**Kick-off: vane type rotary air actuator**

A firm that rents out small sorting and packing stations needs a compact vane type rotary pneumatic actuator for diverter gates and pick arms. A station goes out for some weeks, runs two shifts on the site's air, then comes back and is rebuilt for another job. So each actuator is unbolted, turned to another face and clamped to a new arm many times. The firm's workshop must be able to open it and change its seals with hand tools. Plan on 2,000 a year.

**Duty**
- Swing 270°, driven both ways by air, with 1.76 N·m at 0.5 MPa.
- Reach 2,250°/s with light arms and stop them itself, up to 0.02 J a stroke. Heavier arms have dampers on the station.
- Carry 30 N across the drive end, 6 mm from its tip, and 25 N along it.
- Work up to 1.0 MPa and pass 1.5 MPa proof, on filtered, unlubricated air at 5 to 60 °C.

**Fit**
- At most 60 × 60 mm across, 95 mm over the shaft ends, and 300 g.
- Station plates: a 16 h9 locating spigot 2 mm high, and M5 screws on a 42 mm square, put in from either side.
- Side brackets: two M5 screws 29 mm apart, 4.5 mm from the mounting face, on any side.
- Drive arm: 8 mm bore, 12 mm deep, beyond a station plate up to 8 mm thick. Switch cam on the other shaft end: 8 mm bore, 7 mm deep. Each clamps on a flat 1 mm deep.
- The firm's switch unit, at the cam end: a 16 h9 spigot and three M5 screws on a 43 mm circle.
- Two M5 air ports in one side.

Factory cost should stay under 90 dollars.

We have our own machine shop, with grinding and assembly. Around us are the usual suppliers: foundries, plastics and rubber moulders, platers, forges, sheet metal shops, sinterers and stockholders.

---

**Torque inside a 43 mm screw circle**

The 270° swing decides the layout first. Two vanes would double the torque of a given bore, but they need two stoppers, and each vane then swings less than 180°. So I take one vane and one fixed stopper.

I allow 0.2 N·m for greased seals, an estimate. The chamber must then displace (1.76 + 0.2) / 0.5 = 3.92 cm³ a radian. The switch unit's M5 threads lie on a 43 mm circle, so their inner edges are at radius 19, and a 38 mm bore would touch them. I choose a 35 mm bore, which leaves 1.5 mm of metal. With a 12 mm hub and a chamber 29 mm long, displacement is 29 × (35² − 12²) / 8 = 3,919 mm³ a radian. That gives 1.76 N·m at 0.5 MPa and 3.72 at 1.0. A 34 mm bore of that length would give only 1.63.

The housing's own three screws share the circle, between the switch unit's three. A standard M5 head, 8.5 mm across, would stand 0.75 mm out of the 50 mm round body. I buy screws with 7 mm heads, which end flush with it.

A barrel with two end caps has two pressure joints, both at the chamber's corners, where the vane's seals have to turn. Two cups have one joint, across the plain bore. Each cup also gets its bore, floor and bearing seat turned in one chucking, so they run true. I take the cups.

The lower cup is also the foot. Lugs for the side screws, 10 mm each way on a 50 mm body, would make 70 mm and break the 60 mm limit. A 52 mm square block holds every mounting hole instead. Two corners are tapped M5 and two are plain 5.5 mm, so screws can come from either side. The side bores cross inside the block, so only one pair of faces can be used at a time.

Both halves are aluminium 6061-T6, together about 170 g by estimate. Zinc would make them about 420 g, over the whole mass limit. Aluminium die castings would still need every bore and seat turned. At perhaps 20,000 dollars for dies, they would add 10 dollars a unit in the first year. With a 90 dollar aim I saw one half from square extrusion, turn the other from bar, and anodise both.

**The shaft and what pushes it sideways**

In mid-swing the air pushes the rotor across as well as round: 1.0 × 29 × (35 + 12) / 2 = 682 N, or 341 N a bearing. The 30 N on the arm acts 23.2 mm outside the lower bearing, and the bearings are 36.6 mm apart, so it adds 49 N there. The lower bearing carries 390 N.

Plain bushes would take that load, but their friction costs torque. At 0.5 MPa, dry bronze takes about 0.15 × 341 N × 4 mm = 0.2 N·m, which leaves 1.56. So I use shielded ball bearings 8 × 16 × 5. Their static rating is about 590 N, a margin of 1.5. The shaft's shoulders stand between the inner rings with 0.1 mm of end play and carry the 25 N thrust.

Shaft, hub and blade are one piece of 42CrMo4. The blade reaches 16.2 mm from the axis, so cutting it from bar would start with over 530 g of steel for a part of about 50 g. I have it forged, then turned, milled, ground on the journals and nickel plated. The drive end stands 22 mm below the mounting face, which leaves 14 mm beyond an 8 mm plate for the arm's 12 mm hub. The cam end stands 11 mm clear of its locating boss, enough for the cam.

**Stopping the vane**

A stop disc outside, about 15 mm thick with its arm, would bring the length from 82.5 to 97.5 mm, over the limit. So the vane stops inside, on the stopper's flanks. These lie at 45° each side, set back by half the thickness over the vane's rubber pads.

The stopper is glass-filled PBT, injection moulded, and held by a hardened 4 × 35 mm pin at 12.1 mm radius. The pads sit at 12.1 × cos 45° = 8.6 mm along the blade, so their push passes through the pin and does not turn the stopper. Air pushes the stopper with 1.0 × 29 × 11.5 = 334 N. Each pin seat takes half, about 20 MPa on the 2.1 mm that bears in the block. I cannot go deeper there, because a side bore lies 0.9 mm below the seat.

The ports lead through 2 mm drillings into notches in the stopper's outer corners, so air gets behind the vane at either end. At 2,250°/s the chamber takes 154 cm³/s, which is 49 m/s in the drilling.

**Keeping air in its own chamber**

All the rubber is nitrile, which suits dry air at 5 to 60 °C, and it is greased at assembly. The vane's rubber is vulcanised onto the blade, with two lips round the free edges squeezed 0.3 mm. A rubber frame seals the stopper the same way. At each end a bead round the hub runs on a stainless ring, which is pressed in flush with the floor and covers the bearing. An O-ring outside each bearing seals the shaft.

The joint between the halves has under 1.5 mm from the bore to the screw holes. A flat gasket or an open corner groove would put soft edges under the vane's lips. I use a closed groove with a 36 × 0.6 mm O-ring, squeezed 25%. Its inner rim is 0.25 mm wide at the top and its outer wall 0.3 mm at the screws. Both are thin, but only 0.45 mm high. At proof pressure the halves are pushed apart by 1.5 × π × 18.65² = 1.6 kN. Three screws at 2.5 N·m hold about 7.5 kN.

**Putting it together, and opening it again**

Into each half go the shaft O-ring, the bearing and the pressed ring. The pin is pressed into the block. The stopper, wearing its seal, slides down the pin, and the shaft follows, long end first, with a plastic shoe in each flat to protect the O-rings. Then come the body O-ring, the upper half, which the pin clocks, and three screws.

The firm's workshop undoes three screws with a 4 mm key and can change the body O-ring, the frame seal, or the shaft with its rubber. The shaft O-rings sit behind pressed parts, because the bearing then gets the room next to the chamber. Those parts can stay in place: with the shaft out, a hooked pick draws each O-ring through the 8.2 mm shaft hole. A new one goes in folded, at most three 1.5 mm cords or 4.5 mm wide.

There is no cable or sensor, only two hoses from the station's valve.

**Against the brief**

- Swing 270°: met, 360 − 2 × 45. At full pressure the pads give roughly 1.5° more, an estimate to be tested.
- Torque 1.76 N·m: 1.76 calculated, with nothing to spare if friction is above the estimate, so to be tested. If it falls short, the chamber must be longer.
- 2,250°/s and 0.02 J a stroke: to be tested. Load inertia and speed must be matched to that energy.
- 30 N across and 25 N along: met, with a static margin of 1.5 at the lower bearing. Bearing life and seal wear over weeks of two shifts on unlubricated air are to be tested.
- 1.5 MPa proof: the joint stays closed by calculation; to be tested, as is 5 to 60 °C.
- Size: met, 52 × 52 × 82.5 mm against 60 × 60 × 95.
- Mass 300 g: about 255 g estimated, to be weighed.
- Plates, brackets, arm, cam, switch unit and ports: met as drawn. Both ends have a 16 h9 boss 2 mm high. The corner holes are on a 42 mm square, the side bores 29 mm apart and 4.5 mm up, and the switch unit's M5 threads on a 43 mm circle. The 8 mm shaft ends have flats 1 mm deep, 12 and 7 mm long. Both M5 ports are in one side.
- Pick arms that weight can turn: missed, as nothing holds them safely when the air fails.
- Seal change with hand tools: to be tried for the two shaft O-rings, which pass their holes by calculation; if they can't be changed that way, their glands must open outward. Met for the rest.
- 90 dollars: not costed; parts, tooling and shop hours must be priced before release. Halves without casting dies, a forged shaft and a moulded stopper serve it.

Two weak spots remain. Without air, only seal friction holds the arm, so a pick arm can drop on a hand; any arm that its own weight or its load's can turn needs a spring-applied lock on the station, which holds it in any position when the air fails. The model doesn't have this lock yet. Still to be worked out are its torque, at least the 3.72 N·m that the actuator can lift at 1.0 MPa; where it grips, since arm and cam leave only 2 and 4 mm of the shaft's ends; and how it lets go before the vane gets air. And the thin groove walls need careful milling, with the depth held to ±0.02 mm.

design.py (build123d, millimetres) builds the pieces and their assembly, and ends with product, the parts list, where each made piece names the folder of its shop programs. Its other words: bodies: what moves as one, the first standing still; joins: how the copies of a body hold; joints: a tree, each at 0 in the pose drawn; stops: copies that meet at the end of a range; order: each copy with the way it comes from, and how far; show: about six seconds of the product at work; stands: false if it is held, hung or bolted down; mounted: what a wall, door or bench holds; carries: the load of its use; yearly: how many are made in a year; spec: the ratings, loads, sizes and flows of such a product; drives: what moves each axis; tools: tool points with their payload; tolerances: datums, sizes and fits that matter, by piece.

FILE: design.py
"""Vane rotary air actuator CRBU2W30-270S: free mount, double shaft, single vane, side ports."""

from math import cos, radians, sin, sqrt, tan

from build123d import *


# Housing, outside; heights are from the mounting face
BODY_D = 50
BODY_L = 47.5
BLOCK_W = 52
BLOCK_H = 17.5
CORNER_D = 69
SEAM_H = 25.5
ROUND_H = BODY_L - SEAM_H
ANODISE = 0.01  # half of it grows outward
BOSS_D = 15.98 - ANODISE  # locating boss, 16 h9 when anodised
BOSS_H = 2
SHAFT_HOLE_D = 8.2  # too close for the O-ring to creep into
SHAFT_HOLE_SINK_D = 8.7
EDGE = 0.3
RIM_CHAMFER = 0.6
ROOT_R = 0.4
RECESS_D = 41  # in the mounting face
RECESS_INNER_D = 17
RECESS_DEPTH = 0.3

# ISO 261 M5 x 0.8: ports, mounting threads and body screws
M5_D = 5
M5_PITCH = 0.8
M5_DRILL = 4.2
M5_SINK_D = 5.4
TAP_LEAD = 2.5 * M5_PITCH  # unfinished turns beyond the full thread
TAP_ROOM = 1.3  # drilled beyond the tap's tip
DRILL_POINT = 118

# Mounting holes
MOUNT_D = 5.5  # ISO 273 medium, for M5
MOUNT_SQUARE = 42
CROSS_SPACING = 29
CROSS_H = 4.5
PLAIN_CORNERS = [(s * MOUNT_SQUARE / 2, s * MOUNT_SQUARE / 2) for s in (-1, 1)]
TAPPED_CORNERS = [(x, -y) for x, y in PLAIN_CORNERS]

# Ports in the -x face: A at -y, B at +y
PORT_SPACING = 13
PORT_H = 12.5
PORT_THREAD_L = 4.5  # full thread, for M5 gasket fittings with studs to 4 long
PORT_TAP_L = PORT_THREAD_L + TAP_LEAD
PORT_DRILL_L = PORT_TAP_L + TAP_ROOM
PASSAGE_D = 2

# Body screws and accessory holes, in turn on one circle
BOLT_CIRCLE_D = 43
POCKETS = 6
POCKET_W = 9
POCKET_DEPTH = 5.5
SCREWS = 3
SCREW_HOLE_D = 5.3  # ISO 273 fine, for M5
SCREW_L = 25
SCREW_HEAD_D = 7
SCREW_HEAD_H = 4.5
SCREW_KEY = 4
SCREW_KEY_SINK_D = 4.8
SCREW_KEY_DEPTH = 2.5
BODY_THREAD_START = 0.4  # below the seam; above it the hole is clear
BODY_THREAD_L = 9.5  # full thread, from the seam; the screws reach 8.5
BODY_TAP_L = BODY_THREAD_L + TAP_LEAD
BODY_DRILL_L = BODY_TAP_L + TAP_ROOM

# Chamber, with its middle level with the seam
BORE_D = 35
CHAMBER_L = 29
BORE_CORNER_R = 1
SWING = 270
LEAD_L = 0.5  # lead-ins
LEAD_W = 0.2
BORE_LEAD_W = 0.1  # less than the lips' squeeze, so that they fill it; their round corners lead them in

# Joint between the halves. The spigot's broad end is the only seat: it reaches from the bore past the screws' centres.
# It is fine turned, and an O-ring in it seals inside the screws' holes. The groove is closed toward the bore,
# so that the lips run on metal and no air goes round them.
REGISTER_D = 45  # H7
SPIGOT_D = REGISTER_D - 0.05  # f8
SPIGOT_L = 2  # above the seam
SEAM_GAP = 0.15  # +-0.05: the rims never meet
BODY_RING_ID = 36
BODY_RING_CORD = 0.6  # +-0.05, NBR 70 Shore A
BODY_GROOVE_D = 36.5  # at its middle; the squeezed ring lies against the outer wall
BODY_GROOVE_W = 0.8
BODY_GROOVE_DEPTH = 0.45
BODY_GROOVE_BAND = 0.02  # plus or minus, on its depth
SCREW_WAY_D = 5.1  # through the spigot, in line with the thread; close, to spare the groove's wall

# From each floor outward: back-up ring, bearing 688ZZ, and the shaft's O-ring
BACKUP_ID = 9.8
BACKUP_SEAT_D = 18  # H7
BACKUP_OD = BACKUP_SEAT_D + 0.04
BACKUP_BAND = [-0.007, 0.011]  # ISO 286 18 u7
BACKUP_T = 1.1  # ground, flush with the floor within 0.02
BEARING_ID = 8
BEARING_OD = 16
BEARING_W = 5
BEARING_INNER_OD = 10.6
BEARING_OUTER_ID = 14.2
BEARING_EDGE = 0.2
SHIELD_GAP = 0.1
BEARING = f"ball bearing 688ZZ {BEARING_ID}x{BEARING_OD}x{BEARING_W}"
SEAT_D = BEARING_OD - 0.005  # K7: a tighter seat would take up the thin bearing's own play
RELIEF_D = 14  # clears the inner ring
RELIEF_DEPTH = 0.2  # on both sides of the inner ring
SHAFT_RING_ID = 8
SHAFT_RING_CORD = 1.5
GLAND_D = 10.5  # H8, squeezes the cord 16%
GLAND_L = 2.2  # from the bearing
GLAND_MOUTH_D = SHAFT_RING_ID + 2 * SHAFT_RING_CORD + 0.3  # wider than the free ring
RING_LEAD_L = 0.7  # 30 degree cones at the gland's mouth and the shaft's tips

# Vane shaft, as ground before plating; SHAFT_TOP and SHAFT_BOTTOM are from the chamber's middle
PLATING = 0.005
SHAFT_D = 7.99 - 2 * PLATING  # 8 g6 when plated
JOURNAL_D = 7.996 - 2 * PLATING  # 8 h5 when plated, a push fit in the bearing
LONG_END = 22
SHORT_END = 13
SHAFT_TOP = ROUND_H + SHORT_END
SHAFT_BOTTOM = SEAM_H + LONG_END
SHAFT_CHAMFER = 0.4
FLAT_X = 3  # from the axis: 1 deep
SHORT_FLAT_L = 7
LONG_FLAT_L = 12
FLAT_RUNOUT_R = 4
CENTRE_D = 2  # DIN 332 A2 x 4.25
CENTRE_SINK_D = 4.25
CENTRE_ANGLE = 60
CENTRE_DEPTH = 4
SHOULDER_D = 9.6  # meets the inner ring only
END_PLAY = 0.1
HUB_D = 12
BLADE_T = 3
BLADE_ROOT_R = 6.5
KEY_HOLES = 3  # the rubber passes through the blade here
KEY_HOLE_D = 2.5
KEY_HOLE_X = 13
KEY_HOLE_PITCH = 9

# Rubber is drawn at its free size, SQUEEZE into what it seals against
RUBBER_DEPTH = 1.3  # as fitted
SQUEEZE = 0.3
VANE_T = 5
LIP_W = 1.6
LIP_H = 0.6
HUB_BEAD_H = 0.2  # pressed flat on the back-up ring
BUMPER_T = 6  # over both pads
BUMPER_W = 4
BUMPER_L = 24
BLADE_L = CHAMBER_L - 2 * RUBBER_DEPTH
BLADE_R = BORE_D / 2 - RUBBER_DEPTH

# Stopper, its pin and its seal
BACK_PLAY = 0.04  # the back bears on the bore and keeps the stopper from turning
NOSE_PLAY = 0.3  # only the seal touches the hub
NOSE_RELIEF = 0.5  # clears the blade's root while a bumper is squeezed
NOSE_LAND = 0.3  # on each side of the groove
FLOOR_PLAY = 0.2
BACK_CORNER_R = 0.5
STOPPER_W = 14  # over the flanks
STOPPER_LAND = 1
STOPPER_BACK_W = 11  # between the air notches
DRAFT = 0.5
PIN_D = 4  # ISO 8734, hardened; a thinner one bends and overloads the ends of the stopper's hole
PIN_L = 35
PIN_CHAMFER = 0.5
PIN_X = 12.1  # from the axis, midway between the bearing's seat and the groove in the stopper's back
PIN_PRESS_D = PIN_D - 0.02  # reamed in the block half
PIN_SLIP_D = PIN_D + 0.02  # reamed in the stopper and the round half
PIN_DEPTH_BLOCK = 2.9  # stays clear of the cross hole
PIN_DEPTH_ROUND = 4.2  # clears the longest pin that ISO 8734 allows, so that the halves always seat
PIN_DRILL_D = PIN_D - 0.1
REAM_SHORT = 0.5  # the end of each seat stays as drilled, round the pin's chamfer
SEAL_W = 1.1
SEAL_CORNER_R = 0.5  # leads the hub in, and still overfills the nook between hub and floor
GROOVE_W = 1.7
NOTCH_R = 1

# Distances from the seam, the same into either half
FLOOR = CHAMBER_L / 2
BEARING_FACE = FLOOR + BACKUP_T + RELIEF_DEPTH
SEAT_END = BEARING_FACE + BEARING_W
GLAND_END = SEAT_END + GLAND_L
STEP_END = BEARING_FACE - END_PLAY / 2
SHAFT_RING_AT = GLAND_END - SHAFT_RING_CORD / 2

PORT_ANGLE = 180
VANE_ANGLE = 270
STOP_ANGLE = (360 - SWING) / 2  # from the stopper's middle to the vane's, at either end
SWING_FROM = PORT_ANGLE + STOP_ANGLE - VANE_ANGLE
SWING_TO = SWING_FROM + SWING
MOUNT_Z = LONG_END
SEAM_Z = MOUNT_Z + SEAM_H

# A bumper's push goes through the pin's axis, and so does not turn the stopper
BUMPER_X = PIN_X * cos(radians(STOP_ANGLE))

# Output: torque = pressure x displacement - seal friction
DISPLACEMENT = CHAMBER_L * (BORE_D**2 - HUB_D**2) / 8  # mm3 a radian
RATED_BAR = 5
MOST_BAR = 10
PROOF_BAR = 15
FRICTION_NM = 0.2  # estimate for greased seals
MOST_SPEED = 2250  # degrees a second: 90 in 0.04 s
SIDE_LOAD_N = 30
THRUST_N = 25
RATED_NM, PEAK_NM = (round(bar * DISPLACEMENT / 10000 - FRICTION_NM, 2) for bar in (RATED_BAR, MOST_BAR))

# Air thrust at full pressure: across the shaft in mid-swing, and on the stopper.
# With the side load the lower bearing carries 390 N, against a static rating of about 590 N.
SHAFT_AIR_N = MOST_BAR / 10 * CHAMBER_L * (BORE_D + HUB_D) / 2
STOPPER_AIR_N = MOST_BAR / 10 * CHAMBER_L * (BORE_D - HUB_D) / 2

UP = (Align.CENTER, Align.CENTER, Align.MIN)
DOWN = (Align.CENTER, Align.CENTER, Align.MAX)


def corners(sketch, *points):
    """The sketch's vertices at these points."""
    return [sketch.vertices().sort_by_distance((*point, 0))[0] for point in points]


def point_length(d, angle=DRILL_POINT):
    """Length of a drill's or countersink's cone, up to diameter d."""
    return d / 2 / tan(radians(angle / 2))


def blind_hole(mouth, d, depth):
    """A cutter along -z: the (r, z) points of its mouth, then a drilling with its point."""
    with BuildPart() as hole:
        with BuildSketch(Plane.XZ):
            Polygon((0, 0), *mouth, (d / 2, -depth), (0, -depth - point_length(d)), align=None)
        revolve(axis=Axis.Z)
    return hole.part


def tapped_hole(thread_l, drill_l):
    return blind_hole([(M5_D / 2, 0), (M5_D / 2, -thread_l), (M5_DRILL / 2, -thread_l)], M5_DRILL, drill_l)


def pin_seat(d, depth):
    """A cutter along -z: a reamed, flat-bottomed hole with a lead-in."""
    with BuildPart() as hole:
        Cylinder(PIN_DRILL_D / 2, depth, align=DOWN)
        Cylinder(d / 2, depth - REAM_SHORT, align=DOWN)
        Cone(d / 2, d / 2 + EDGE, EDGE, align=DOWN)
    return hole.part


def seats():
    """(r, distance from the seam) from the floor down the seats of back-up ring, bearing and O-ring."""
    return [
        (BACKUP_SEAT_D / 2, FLOOR),  # no chamfer under the lips: the ring has the lead-in
        (BACKUP_SEAT_D / 2, FLOOR + BACKUP_T),
        (SEAT_D / 2 + LEAD_W, FLOOR + BACKUP_T),
        (SEAT_D / 2, FLOOR + BACKUP_T + LEAD_L),
        (SEAT_D / 2, SEAT_END),
        (RELIEF_D / 2, SEAT_END),
        (RELIEF_D / 2, SEAT_END + RELIEF_DEPTH),
        (GLAND_MOUTH_D / 2, SEAT_END + RELIEF_DEPTH),
        (GLAND_D / 2, SEAT_END + RELIEF_DEPTH + RING_LEAD_L),
        (GLAND_D / 2, GLAND_END),
    ]


def inner_wall(length):
    """(r, distance from the seam) of floor, seats, shaft hole and boss, in a half of this length."""
    return [
        (BORE_D / 2, FLOOR),
        *seats(),
        (SHAFT_HOLE_D / 2, GLAND_END),
        (SHAFT_HOLE_D / 2, length + BOSS_H - (SHAFT_HOLE_SINK_D - SHAFT_HOLE_D) / 2),
        (SHAFT_HOLE_SINK_D / 2, length + BOSS_H),
        (BOSS_D / 2 - EDGE, length + BOSS_H),
        (BOSS_D / 2, length + BOSS_H - EDGE),
        (BOSS_D / 2, length),
    ]


def chamber_outline(grow):
    """(r, z) round half the section that the vane sweeps, larger all round by grow."""
    inner, outer, end = HUB_D / 2 - grow, BORE_D / 2 + grow, FLOOR + grow
    return [(inner, 0), (outer, 0), (outer, end), (inner, end)]


def chamber(grow):
    """The ring that the vane sweeps."""
    outline = chamber_outline(grow)
    with BuildPart() as ring:
        with BuildSketch(Plane.XZ) as section:
            Polygon(*outline, align=None)
            fillet(corners(section, outline[2]), BORE_CORNER_R + grow)
            fillet(corners(section, outline[3]), SEAL_CORNER_R)
            mirror(about=Plane.XZ)
        revolve(axis=Axis.Z)
    return ring.part


def make_block_half():
    body_thread = tapped_hole(BODY_TAP_L, BODY_DRILL_L)
    port = tapped_hole(PORT_TAP_L, PORT_DRILL_L)
    seat = pin_seat(PIN_PRESS_D, PIN_DEPTH_BLOCK)
    port_face = Plane((-BLOCK_W / 2, 0, PORT_H), x_dir=(0, 1, 0), z_dir=(-1, 0, 0))
    with BuildPart() as block:
        # Turned shape: corners, collar, spigot, chamber, seats and boss
        with BuildSketch(Plane.XZ) as section:
            Polygon(
                (CORNER_D / 2 - RIM_CHAMFER, 0),
                (CORNER_D / 2, RIM_CHAMFER),
                (CORNER_D / 2, BLOCK_H - RIM_CHAMFER),
                (CORNER_D / 2 - RIM_CHAMFER, BLOCK_H),
                (BODY_D / 2, BLOCK_H),
                (BODY_D / 2, SEAM_H - SEAM_GAP - EDGE),
                (BODY_D / 2 - EDGE, SEAM_H - SEAM_GAP),
                (SPIGOT_D / 2, SEAM_H - SEAM_GAP),
                (SPIGOT_D / 2, SEAM_H + SPIGOT_L - LEAD_L),
                (SPIGOT_D / 2 - EDGE, SEAM_H + SPIGOT_L),
                (BORE_D / 2 + BORE_LEAD_W, SEAM_H + SPIGOT_L),
                (BORE_D / 2, SEAM_H + SPIGOT_L - LEAD_L),
                *[(r, SEAM_H - depth) for r, depth in inner_wall(SEAM_H)],
                align=None,
            )
            fillet(corners(section, (BODY_D / 2, BLOCK_H), (BOSS_D / 2, 0)), ROOT_R)
            fillet(corners(section, (BORE_D / 2, SEAM_H - FLOOR)), BORE_CORNER_R)
        revolve(axis=Axis.Z)
        # Four sides, with broken edges
        with BuildPart(mode=Mode.INTERSECT) as square:
            Box(BLOCK_W, BLOCK_W, BLOCK_H, align=UP)
            chamfer(square.edges().filter_by(Plane.XY), EDGE)
            Cylinder(BLOCK_W / 2 - ROOT_R, 2 * BODY_L)
        # Recess in the mounting face
        with BuildSketch():
            Circle(RECESS_D / 2)
            Circle(RECESS_INNER_D / 2, mode=Mode.SUBTRACT)
        extrude(amount=RECESS_DEPTH, mode=Mode.SUBTRACT)
        # Corner holes, countersunk from both faces
        for z, turn in ((BLOCK_H, 0), (0, 180)):
            with Locations(*[Location((x, y, z), (turn, 0, 0)) for x, y in PLAIN_CORNERS]):
                CounterSinkHole(MOUNT_D / 2, MOUNT_D / 2 + LEAD_W, BLOCK_H, 90)
            with Locations(*[Location((x, y, z), (turn, 0, 0)) for x, y in TAPPED_CORNERS]):
                CounterSinkHole(M5_D / 2, M5_SINK_D / 2, BLOCK_H, 90)
        # Side mounting holes, through both ways, with broken edges
        with PolarLocations(BLOCK_W / 2, 4):
            with Locations(*[Location((0, s * CROSS_SPACING / 2, CROSS_H), (0, 90, 0)) for s in (-1, 1)]):
                CounterSinkHole(MOUNT_D / 2, MOUNT_D / 2 + LEAD_W, BLOCK_W / 2, 90)
        # Ports and their air passages
        with Locations(port_face):
            with GridLocations(PORT_SPACING, 0, 2, 1):
                add(port, mode=Mode.SUBTRACT)
                CounterSinkHole(PASSAGE_D / 2, M5_SINK_D / 2, BLOCK_W / 2 - PIN_X, 90)
        # Threads for the body screws and the accessories
        with Locations((0, 0, SEAM_H)):
            with PolarLocations(BOLT_CIRCLE_D / 2, POCKETS):
                add(body_thread, mode=Mode.SUBTRACT)
        with BuildSketch(Plane.XY.offset(SEAM_H - BODY_THREAD_START)):
            with PolarLocations(BOLT_CIRCLE_D / 2, POCKETS):
                Circle(SCREW_WAY_D / 2)
        extrude(amount=BODY_THREAD_START + SPIGOT_L, mode=Mode.SUBTRACT)
        # Groove for the body O-ring
        with BuildSketch(Plane.XY.offset(SEAM_H + SPIGOT_L)):
            Circle((BODY_GROOVE_D + BODY_GROOVE_W) / 2)
            Circle((BODY_GROOVE_D - BODY_GROOVE_W) / 2, mode=Mode.SUBTRACT)
        extrude(amount=-BODY_GROOVE_DEPTH, mode=Mode.SUBTRACT)
        # Seat of the stopper pin
        with Locations((-PIN_X, 0, SEAM_H - FLOOR)):
            add(seat, mode=Mode.SUBTRACT)
    return block.part


def make_round_half():
    seat = pin_seat(PIN_SLIP_D, PIN_DEPTH_ROUND)
    with BuildPart() as half:
        # Turned shape: register, chamber, seats, boss and rim; the seam is at z = 0
        with BuildSketch(Plane.XZ) as section:
            Polygon(
                (BODY_D / 2 - RIM_CHAMFER, ROUND_H),
                (BODY_D / 2, ROUND_H - RIM_CHAMFER),
                (BODY_D / 2, EDGE),
                (BODY_D / 2 - EDGE, 0),
                (REGISTER_D / 2 + EDGE, 0),
                (REGISTER_D / 2, LEAD_L),
                (REGISTER_D / 2, SPIGOT_L),
                (BORE_D / 2 + BORE_LEAD_W, SPIGOT_L),
                (BORE_D / 2, SPIGOT_L + LEAD_L),
                *inner_wall(ROUND_H),
                align=None,
            )
            fillet(corners(section, (BOSS_D / 2, ROUND_H)), ROOT_R)
            fillet(corners(section, (BORE_D / 2, FLOOR)), BORE_CORNER_R)
        revolve(axis=Axis.Z)
        # Rim pockets, open to the outside, with broken edges
        with BuildPart(mode=Mode.SUBTRACT):
            for depth, taper in ((POCKET_DEPTH, 0), (EDGE, 45)):
                with BuildSketch(Plane.XY.offset(ROUND_H)):
                    with PolarLocations(BOLT_CIRCLE_D / 2 + POCKET_W / 2, POCKETS):
                        SlotCenterToCenter(POCKET_W, POCKET_W + 2 * depth * tan(radians(taper)))
                extrude(amount=-depth, taper=taper)
        with BuildSketch():
            with PolarLocations(BOLT_CIRCLE_D / 2, POCKETS):
                Circle(SCREW_HOLE_D / 2)
        extrude(amount=ROUND_H, mode=Mode.SUBTRACT)
        # Seat of the stopper pin, which clocks this half
        with Locations(Location((-PIN_X, 0, FLOOR), (180, 0, 0))):
            add(seat, mode=Mode.SUBTRACT)
    return half.part


def shaft_end(length):
    """(r, distance from the chamber's middle) along one end of the shaft, from the hub to the tip."""
    return [
        (SHOULDER_D / 2, BLADE_L / 2),
        (SHOULDER_D / 2, STEP_END),
        (JOURNAL_D / 2, STEP_END),
        (JOURNAL_D / 2, SEAT_END),
        (SHAFT_D / 2, SEAT_END + LEAD_L),
        (SHAFT_D / 2, length - RING_LEAD_L),
        (SHAFT_D / 2 - SHAFT_CHAMFER, length),
    ]


def make_vane_shaft():
    cone = [(CENTRE_SINK_D / 2, 0), (CENTRE_D / 2, -point_length(CENTRE_SINK_D - CENTRE_D, CENTRE_ANGLE))]
    centre_hole = blind_hole(cone, CENTRE_D, CENTRE_DEPTH)
    with BuildPart() as shaft:
        # Hub and blade; the blade points along +x
        with BuildSketch() as section:
            Rectangle(BORE_D, BLADE_T, align=(Align.MIN, Align.CENTER))
            Circle(BLADE_R, mode=Mode.INTERSECT)
            Circle(HUB_D / 2)
            fillet(corners(section, (HUB_D / 2, BLADE_T / 2), (HUB_D / 2, -BLADE_T / 2)), BLADE_ROOT_R)
        extrude(amount=BLADE_L / 2, both=True)
        # Holes that key the rubber
        with BuildSketch(Plane.XZ):
            with Locations((KEY_HOLE_X, 0)):
                with GridLocations(0, KEY_HOLE_PITCH, 1, KEY_HOLES):
                    Circle(KEY_HOLE_D / 2)
        extrude(amount=BLADE_T, both=True, mode=Mode.SUBTRACT)
        # Shoulders, journals and ends
        with BuildSketch(Plane.XZ):
            long_end = [(r, -z) for r, z in reversed(shaft_end(SHAFT_BOTTOM))]
            Polygon((0, -SHAFT_BOTTOM), *long_end, *shaft_end(SHAFT_TOP), (0, SHAFT_TOP), align=None)
        revolve(axis=Axis.Z)
        # Flats, in line with the blade
        with BuildSketch(Plane.XZ):
            for tip, length in ((SHAFT_TOP, SHORT_FLAT_L), (-SHAFT_BOTTOM, LONG_FLAT_L)):
                with Locations((FLAT_X + FLAT_RUNOUT_R, tip)):
                    SlotCenterToCenter(2 * length, 2 * FLAT_RUNOUT_R, rotation=90)
        extrude(amount=SHAFT_D, both=True, mode=Mode.SUBTRACT)
        with Locations(Location((0, 0, SHAFT_TOP)), Location((0, 0, -SHAFT_BOTTOM), (180, 0, 0))):
            add(centre_hole, mode=Mode.SUBTRACT)
    return shaft.part


def make_vane_rubber():
    steel = make_vane_shaft()
    lip_y = (VANE_T - LIP_W) / 2
    tip = sqrt((BORE_D / 2) ** 2 - lip_y**2) + SQUEEZE
    end, corner = FLOOR + SQUEEZE, BORE_CORNER_R + SQUEEZE
    with BuildPart() as rubber:
        # Two lips round the blade's free edges
        with BuildSketch(Plane.XZ.offset(lip_y)):
            with Locations((tip / 2, 0)):
                RectangleRounded(tip, 2 * end, corner)
        extrude(amount=LIP_W / 2, both=True)
        chamfer(rubber.faces().filter_by(Plane.XZ).edges(), LIP_H)
        mirror(about=Plane.XZ)
        # Jacket over the blade
        with BuildSketch(Plane.XZ):
            with Locations((tip / 2, 0)):
                RectangleRounded(tip - 2 * LIP_H, 2 * (end - LIP_H), corner - LIP_H)
        extrude(amount=VANE_T / 2, both=True)
        # A bumper pad on each face
        with BuildSketch(Plane.XZ):
            with Locations((BUMPER_X, 0)):
                SlotOverall(BUMPER_L, BUMPER_W, rotation=90)
        extrude(amount=BUMPER_T / 2, both=True)
        # A ring at each end carries the hub's face on to the floor, and joins the lips with a bead round the shaft
        with BuildSketch(Plane.XZ):
            Polygon(
                (0, BLADE_L / 2),
                (HUB_D / 2, BLADE_L / 2),
                (HUB_D / 2, FLOOR),
                (HUB_D / 2 - HUB_BEAD_H, FLOOR + HUB_BEAD_H),
                (0, FLOOR + HUB_BEAD_H),
                align=None,
            )
            mirror(about=Plane.XZ)
        revolve(axis=Axis.Z)
        # Bead and lips keep out of the back-up ring's bore
        with BuildSketch(Plane.XZ):
            mouth = BACKUP_ID / 2
            Polygon((0, FLOOR), (mouth, FLOOR), (mouth + 2 * SQUEEZE, end + SQUEEZE), (0, end + SQUEEZE), align=None)
            mirror(about=Plane.XZ)
        revolve(axis=Axis.Z, mode=Mode.SUBTRACT)
        add(steel, mode=Mode.SUBTRACT)
    return rubber.part


def seal_track(width):
    """The stopper seal's way across a floor: from hub to bore, round one side of the pin."""
    with BuildSketch() as track:
        with Locations((PIN_X, 0)):
            Circle(PIN_D / 2 + width)
            Rectangle(BORE_D, BORE_D, align=(Align.CENTER, Align.MAX), mode=Mode.SUBTRACT)
            Rectangle(BORE_D / 2, width)
            Circle(PIN_D / 2, mode=Mode.SUBTRACT)
            Rectangle(PIN_D, PIN_D, align=(Align.CENTER, Align.MAX), mode=Mode.SUBTRACT)
    return track.sketch


def stopper_wedge():
    """The stopper's moulded outside, drafted both ways from half its length."""
    apex = BUMPER_T / 2 / sin(radians(STOP_ANGLE))
    nose = HUB_D / 2 + NOSE_PLAY
    wing = apex + STOPPER_W / 2 / tan(radians(STOP_ANGLE))
    notch = wing + STOPPER_LAND + (STOPPER_W - STOPPER_BACK_W) / 2 * tan(radians(STOP_ANGLE))
    with BuildPart() as stopper:
        # Wedge along +x, with air notches at its outer corners
        with BuildSketch() as outline:
            Polygon(
                (nose, 0),
                (BORE_D / 2, 0),
                (BORE_D / 2, STOPPER_BACK_W / 2),
                (notch, STOPPER_BACK_W / 2),
                (wing + STOPPER_LAND, STOPPER_W / 2),
                (wing, STOPPER_W / 2),
                (nose + NOSE_RELIEF, (nose + NOSE_RELIEF - apex) * tan(radians(STOP_ANGLE))),
                (nose, GROOVE_W / 2 + NOSE_LAND),
                align=None,
            )
            mirror(about=Plane.XZ)
            Circle(BORE_D / 2 - BACK_PLAY, mode=Mode.INTERSECT)
            for side in (-1, 1):
                fillet(corners(outline, (notch, side * STOPPER_BACK_W / 2)), NOTCH_R)
                fillet(corners(outline, (BORE_D / 2, side * STOPPER_BACK_W / 2)), BACK_CORNER_R)
        extrude(amount=FLOOR - FLOOR_PLAY)
        draft(stopper.faces().filter_by(Plane.XY, reverse=True), Plane.XY, DRAFT)
        # Chamfer that clears the bore's corner
        with BuildSketch(Plane.XZ):
            Polygon((BORE_D / 2, FLOOR - BORE_CORNER_R), (BORE_D / 2, FLOOR), (BORE_D / 2 - BORE_CORNER_R, FLOOR), align=None)
        revolve(axis=Axis.Z, mode=Mode.SUBTRACT)
        # Seal groove across the end, round one side of the pin
        with BuildSketch(Plane.XY.offset(BLADE_L / 2)):
            with Locations((PIN_X, 0)):
                Circle(PIN_D / 2 + GROOVE_W)
                Rectangle(BORE_D, BORE_D, align=(Align.CENTER, Align.MAX), mode=Mode.SUBTRACT)
                Rectangle(BORE_D / 2, GROOVE_W)
        extrude(amount=RUBBER_DEPTH, mode=Mode.SUBTRACT)
        mirror(about=Plane.XY)
    return stopper.part


def make_stopper():
    wedge = stopper_wedge()
    with BuildPart() as stopper:
        add(wedge)
        # Seal grooves in nose and back: milled, straight and free of the parting line
        with BuildSketch():
            Rectangle(HUB_D + 2 * RUBBER_DEPTH, GROOVE_W)
            with Locations((BLADE_R, 0)):
                Rectangle(HUB_D, GROOVE_W, align=(Align.MIN, Align.CENTER))
        extrude(amount=FLOOR, both=True, mode=Mode.SUBTRACT)
        with Locations((PIN_X, 0, 0)):
            Hole(PIN_SLIP_D / 2)
    return stopper.part


def make_stopper_seal():
    track, room = seal_track(SEAL_W), chamber(SQUEEZE)
    with BuildPart() as seal:
        extrude(track, amount=CHAMBER_L, both=True)
        add(room, mode=Mode.INTERSECT)
        # The frame's window lies on the bottom of the stopper's groove
        with BuildSketch(Plane.XZ):
            Polygon(*chamber_outline(-RUBBER_DEPTH), align=None)
            mirror(about=Plane.XZ)
        extrude(amount=STOPPER_W, both=True, mode=Mode.SUBTRACT)
        # The half rings stand at the ends only
        with Locations((PIN_X, SEAL_W / 2, 0)):
            Box(STOPPER_W, STOPPER_W, BLADE_L, align=(Align.CENTER, Align.MIN, Align.CENTER), mode=Mode.SUBTRACT)
    return seal.part


def make_backup_ring():
    # It covers the bearing and backs the hub's rubber; its face at z = 0 is part of the floor
    with BuildPart() as ring:
        with BuildSketch(Plane.XZ):
            Polygon(
                (BACKUP_ID / 2, 0),
                (BACKUP_OD / 2, 0),
                (BACKUP_OD / 2, BACKUP_T - EDGE),
                (BACKUP_OD / 2 - LEAD_W, BACKUP_T),
                (BACKUP_ID / 2, BACKUP_T),
                align=None,
            )
        revolve(axis=Axis.Z)
    return ring.part


def make_bearing_inner():
    with BuildPart() as ring:
        Cylinder(BEARING_INNER_OD / 2, BEARING_W, align=UP)
        Hole(BEARING_ID / 2)
    return ring.part


def make_bearing_outer():
    with BuildPart() as ring:
        Cylinder(BEARING_OD / 2, BEARING_W, align=UP)
        chamfer(ring.edges().filter_by(GeomType.CIRCLE), BEARING_EDGE)
        Hole(BEARING_INNER_OD / 2 + SHIELD_GAP / 2)
        with Locations((0, 0, 0), (0, 0, BEARING_W)):
            Cylinder(BEARING_OUTER_ID / 2, 2 * SHIELD_GAP, mode=Mode.SUBTRACT)
    return ring.part


def make_o_ring(bore, cord):
    with BuildPart() as ring:
        Torus((bore + cord) / 2, cord / 2)
    return ring.part


def make_stopper_pin():
    with BuildPart() as pin:
        Cylinder(PIN_D / 2, PIN_L, align=UP)
        chamfer(pin.edges().filter_by(GeomType.CIRCLE), PIN_CHAMFER)
    return pin.part


def make_body_screw():
    with BuildPart() as screw:
        Cylinder(SCREW_HEAD_D / 2, SCREW_HEAD_H, align=UP)
        fillet(screw.edges().sort_by(Axis.Z)[-1], ROOT_R)
        Cylinder(M5_D / 2, SCREW_L, align=DOWN)
        chamfer(screw.edges().sort_by(Axis.Z)[0], (M5_D - M5_DRILL) / 2)
        with BuildSketch(Plane.XY.offset(SCREW_HEAD_H)):
            RegularPolygon(SCREW_KEY / 2, 6, major_radius=False)
        extrude(amount=-SCREW_KEY_DEPTH, mode=Mode.SUBTRACT)
        with Locations((0, 0, SCREW_HEAD_H)):
            Cone(0, SCREW_KEY_SINK_D / 2, point_length(SCREW_KEY_SINK_D), align=DOWN, mode=Mode.SUBTRACT)
    return screw.part


def both_ends(distance):
    """Places on the axis this far below and above the seam, each with its z pointing outward."""
    return [Location((0, 0, SEAM_Z - distance), (180, 0, 0)), Location((0, 0, SEAM_Z + distance))]


def polar(r, angle, z):
    return [r * cos(radians(angle)), r * sin(radians(angle)), z]


def m5(start, end, male=False):
    return {"male": male, "d": M5_D, "pitch": M5_PITCH, "from": start, "to": end}


if __name__ == "__main__":
    outer, inner, backup = make_bearing_outer(), make_bearing_inner(), make_backup_ring()
    shaft_ring, screw = make_o_ring(SHAFT_RING_ID, SHAFT_RING_CORD), make_body_screw()
    screw_places = [Location(polar(BOLT_CIRCLE_D / 2, k * 360 / SCREWS, MOUNT_Z + BODY_L - POCKET_DEPTH)) for k in range(SCREWS)]
    assembly = Compound(children=[
        Location((0, 0, MOUNT_Z)) * make_block_half(),  # Block half-1
        Location((0, 0, SEAM_Z)) * make_round_half(),  # Round half-1
        Location((0, 0, SEAM_Z), (0, 0, VANE_ANGLE)) * make_vane_shaft(),  # Vane shaft-1
        Location((0, 0, SEAM_Z), (0, 0, VANE_ANGLE)) * make_vane_rubber(),  # Vane rubber-1
        Location((0, 0, SEAM_Z), (0, 0, PORT_ANGLE)) * make_stopper(),  # Stopper-1
        Location((0, 0, SEAM_Z), (0, 0, PORT_ANGLE)) * make_stopper_seal(),  # Stopper seal-1
        Location((-PIN_X, 0, SEAM_Z - FLOOR - PIN_DEPTH_BLOCK)) * make_stopper_pin(),  # Stopper pin-1
        *[place * outer for place in both_ends(BEARING_FACE)],  # Bearing outer ring
        *[place * inner for place in both_ends(BEARING_FACE)],  # Bearing inner ring
        *[place * backup for place in both_ends(FLOOR)],  # Backup ring
        *[place * shaft_ring for place in both_ends(SHAFT_RING_AT)],  # Shaft O-ring
        Location((0, 0, SEAM_Z + SPIGOT_L - BODY_GROOVE_DEPTH / 2)) * make_o_ring(BODY_RING_ID, BODY_RING_CORD),  # Body O-ring-1
        *[place * screw for place in screw_places],  # Body screw
    ])

product = {
    "name": "Vane rotary air actuator CRBU2W30-270S",
    "yearly": 2000,
    "pieces": {
        "Block half": {
            "folder": "block_half", "material": "aluminium 6061-T6", "finish": "#a8a9a3 anodised aluminium",
            "threads": [
                *[m5(*[polar(BOLT_CIRCLE_D / 2, k * 360 / POCKETS, SEAM_H - depth) for depth in (BODY_THREAD_START, BODY_TAP_L)]) for k in range(POCKETS)],
                *[m5([x, y, 0], [x, y, BLOCK_H]) for x, y in TAPPED_CORNERS],
                *[m5([-BLOCK_W / 2, s * PORT_SPACING / 2, PORT_H], [PORT_TAP_L - BLOCK_W / 2, s * PORT_SPACING / 2, PORT_H]) for s in (-1, 1)],
            ],
        },
        "Round half": {"folder": "round_half", "material": "aluminium 6061-T6", "finish": "#a8a9a3 anodised aluminium"},
        "Vane shaft": {"folder": "vane_shaft", "material": "alloy steel 42CrMo4", "finish": "#969185 nickel"},
        "Vane rubber": {"folder": "vane_rubber", "material": "rubber NBR", "finish": "black rubber"},
        "Stopper": {"folder": "stopper", "material": "PBT-GF30", "finish": "white plastic"},
        "Stopper seal": {"folder": "stopper_seal", "material": "rubber NBR", "finish": "black rubber"},
        "Backup ring": {"folder": "backup_ring", "material": "stainless steel 304", "finish": "stainless steel"},
        "Stopper pin": {"bought": f"hardened dowel pin ISO 8734 {PIN_D}x{PIN_L}", "material": "bearing steel 100Cr6", "finish": "steel", "grams": 3.4},
        "Bearing outer ring": {"bought": BEARING, "material": "bearing steel 100Cr6", "finish": "steel", "grams": 2.6},
        "Bearing inner ring": {"bought": BEARING, "material": "bearing steel 100Cr6", "finish": "steel", "grams": 1.3},
        "Shaft O-ring": {"bought": f"ORING {SHAFT_RING_ID}x{SHAFT_RING_CORD}", "material": "rubber NBR"},
        "Body O-ring": {"bought": f"ORING {BODY_RING_ID}x{BODY_RING_CORD}", "material": "rubber NBR"},
        # A screw maker's special, since an ISO 4762 head would stand out of the body. Tighten to 2.5 N m: more sinks the small head.
        "Body screw": {
            "bought": f"small-head socket cap screw M5x{SCREW_L}, head {SCREW_HEAD_D} x {SCREW_HEAD_H}, nickel plated, with locking patch",
            "material": "alloy steel 42CrMo4", "finish": "nickel", "grams": 4.6,
            "threads": [m5([0, 0, 0], [0, 0, -SCREW_L], male=True)],
        },
    },
    "bodies": {
        "housing": ["Block half-1"],
        "shaft": ["Vane shaft-1", "Vane rubber-1", "Bearing inner ring-1", "Bearing inner ring-2"],
    },
    "joins": [
        ["Vane rubber-1", "Vane shaft-1", "overmould"],
        # K7 is a transition fit, pushed home; the shoulders of housing and shaft are what hold the bearings
        ["Bearing outer ring-1", "Block half-1", "press"],
        ["Bearing outer ring-2", "Round half-1", "press"],
        ["Backup ring-1", "Block half-1", "press"],
        ["Backup ring-2", "Round half-1", "press"],
        ["Stopper pin-1", "Block half-1", "press"],
    ],
    "joints": [{"name": "swing", "type": "hinge", "on": "housing", "moves": "shaft", "at": [0, 0, SEAM_Z], "axis": [0, 0, 1], "range": [SWING_FROM, SWING_TO]}],
    # The bumpers touch at the ends of the range; full pressure squeezes them about 1.5 degrees further
    "stops": [{"joint": "swing", "at": end, "between": ["Vane rubber-1", "Stopper-1"]} for end in (SWING_FROM, SWING_TO)],
    # Air is the only supply: 1.5 to 10 bar at port A or B, from the user's 5/2 valve. There is no cable, board, brake or sensor.
    "drives": [{"joint": "swing", "by": ["Block half-1", "Vane shaft-1"], "rated": RATED_NM, "peak": PEAK_NM, "speed": MOST_SPEED, "brake": False}],
    # Payload (the thrust rating as a mass on the axis) and top speed are separate limits. The bumpers take 0.02 J: a load of
    # 2.6e-5 kg m2 that arrives at top speed, or 3.6e-4 at 600 degrees a second. More inertia needs the user's outside dampers.
    "tools": [{"on": "Vane shaft-1", "at": [0, 0, 0], "payload_kg": round(THRUST_N / 9.81, 2)}],
    "order": [
        {"put": ["Block half-1"]},
        {"put": ["Shaft O-ring-1"], "from": [0, 0, 1], "travel": 30},
        {"put": ["Bearing outer ring-1", "Bearing inner ring-1"], "from": [0, 0, 1], "travel": 30},
        {"put": ["Backup ring-1"], "from": [0, 0, 1], "travel": 30},
        {"put": ["Stopper pin-1"], "from": [0, 0, 1], "travel": 30},
        {"group": "stop", "steps": [
            {"put": ["Stopper-1"]},
            {"put": ["Stopper seal-1"], "from": [0, -1, 0], "travel": 15},  # stretched over one wing into its groove
        ]},
        {"put": ["@stop"], "from": [0, 0, 1], "travel": 40},
        {"group": "rotor", "steps": [
            {"put": ["Vane shaft-1"]},
            {"put": ["Vane rubber-1"], "from": [0, -1, 0], "travel": 30},  # vulcanised on in its mould, not slid on
        ]},
        {"put": ["@rotor"], "from": [0, 0, 1], "travel": 70},  # a plastic shoe fills each flat while it passes its O-ring
        {"put": ["Body O-ring-1"], "from": [0, 0, 1], "travel": 40},  # grease keeps it in its groove
        {"group": "cap", "steps": [
            {"put": ["Round half-1"]},
            {"put": ["Shaft O-ring-2"], "from": [0, 0, -1], "travel": 30},
            {"put": ["Bearing outer ring-2", "Bearing inner ring-2"], "from": [0, 0, -1], "travel": 30},
            {"put": ["Backup ring-2"], "from": [0, 0, -1], "travel": 30},
        ]},
        {"put": ["@cap"], "from": [0, 0, 1], "travel": 45},
        {"put": [f"Body screw-{k + 1}" for k in range(SCREWS)], "from": [0, 0, 1], "travel": 35},
    ],
    "show": [
        {"move": {"swing": SWING_FROM}, "seconds": 0.5},
        {"move": {"swing": SWING_TO}, "seconds": 1.5},
        {"move": {"swing": SWING_FROM}, "seconds": 1.5},
        {"move": {"swing": SWING_TO}, "seconds": 1.2},
        {"move": {"swing": 0}, "seconds": 1.2},
    ],
    "carries": [{"on": ["Vane shaft-1"], "newtons": THRUST_N}],
    "stands": False,
    "mounted": ["Block half-1"],
    "tolerances": {
        "Backup ring": {"features": [{"at": [BACKUP_OD / 2, 0, BACKUP_T / 2], "size": BACKUP_BAND}]},
        "Block half": {"features": [{"at": [0, BODY_GROOVE_D / 2, SEAM_H + SPIGOT_L - BODY_GROOVE_DEPTH], "place": BODY_GROOVE_BAND, "ra": 0.8}]},
    },
    "spec": {
        "size": [BLOCK_W, BLOCK_W, LONG_END + BODY_L + SHORT_END],
        "grams": 255,
        "mates": [["Block half-1", "M5"], ["Block half-1", f"holes {MOUNT_SQUARE}"], ["Round half-1", f"PCD {BOLT_CIRCLE_D}"]],
        "work": [{"drive": "swing", "by": "fluid", "out": "swing", "travel": SWING, "newtons": 1000 * RATED_NM, "rated": RATED_BAR * DISPLACEMENT / 10}],
        "loads": [
            {"on": "Vane shaft-1", "newtons": SIDE_LOAD_N, "way": [1, 0, 0], "at": [0, 0, LONG_FLAT_L / 2]},
            {"on": "Vane shaft-1", "newtons": SHAFT_AIR_N, "way": [0, 1, 0], "at": [0, 0, SEAM_Z]},
            {"on": "Stopper-1", "newtons": STOPPER_AIR_N, "way": [0, 1, 0], "at": polar((BORE_D + HUB_D) / 4, PORT_ANGLE, SEAM_Z)},
            {"joint": "swing", "newton_metres": PEAK_NM},
            {"in": "Block half-1", "bar": PROOF_BAR},
            {"in": "Round half-1", "bar": PROOF_BAR},
        ],
        # From each port to the chamber on its side of the stopper; the air leaves the same way, and none passes from port to port
        "flows": [
            {"of": "air", "bar": MOST_BAR, "in": [1 - BLOCK_W / 2, s * PORT_SPACING / 2, MOUNT_Z + PORT_H],
             "out": polar(PIN_X, PORT_ANGLE - s * STOP_ANGLE, SEAM_Z), "bore": PASSAGE_D}
            for s in (-1, 1)
        ],
    },
}
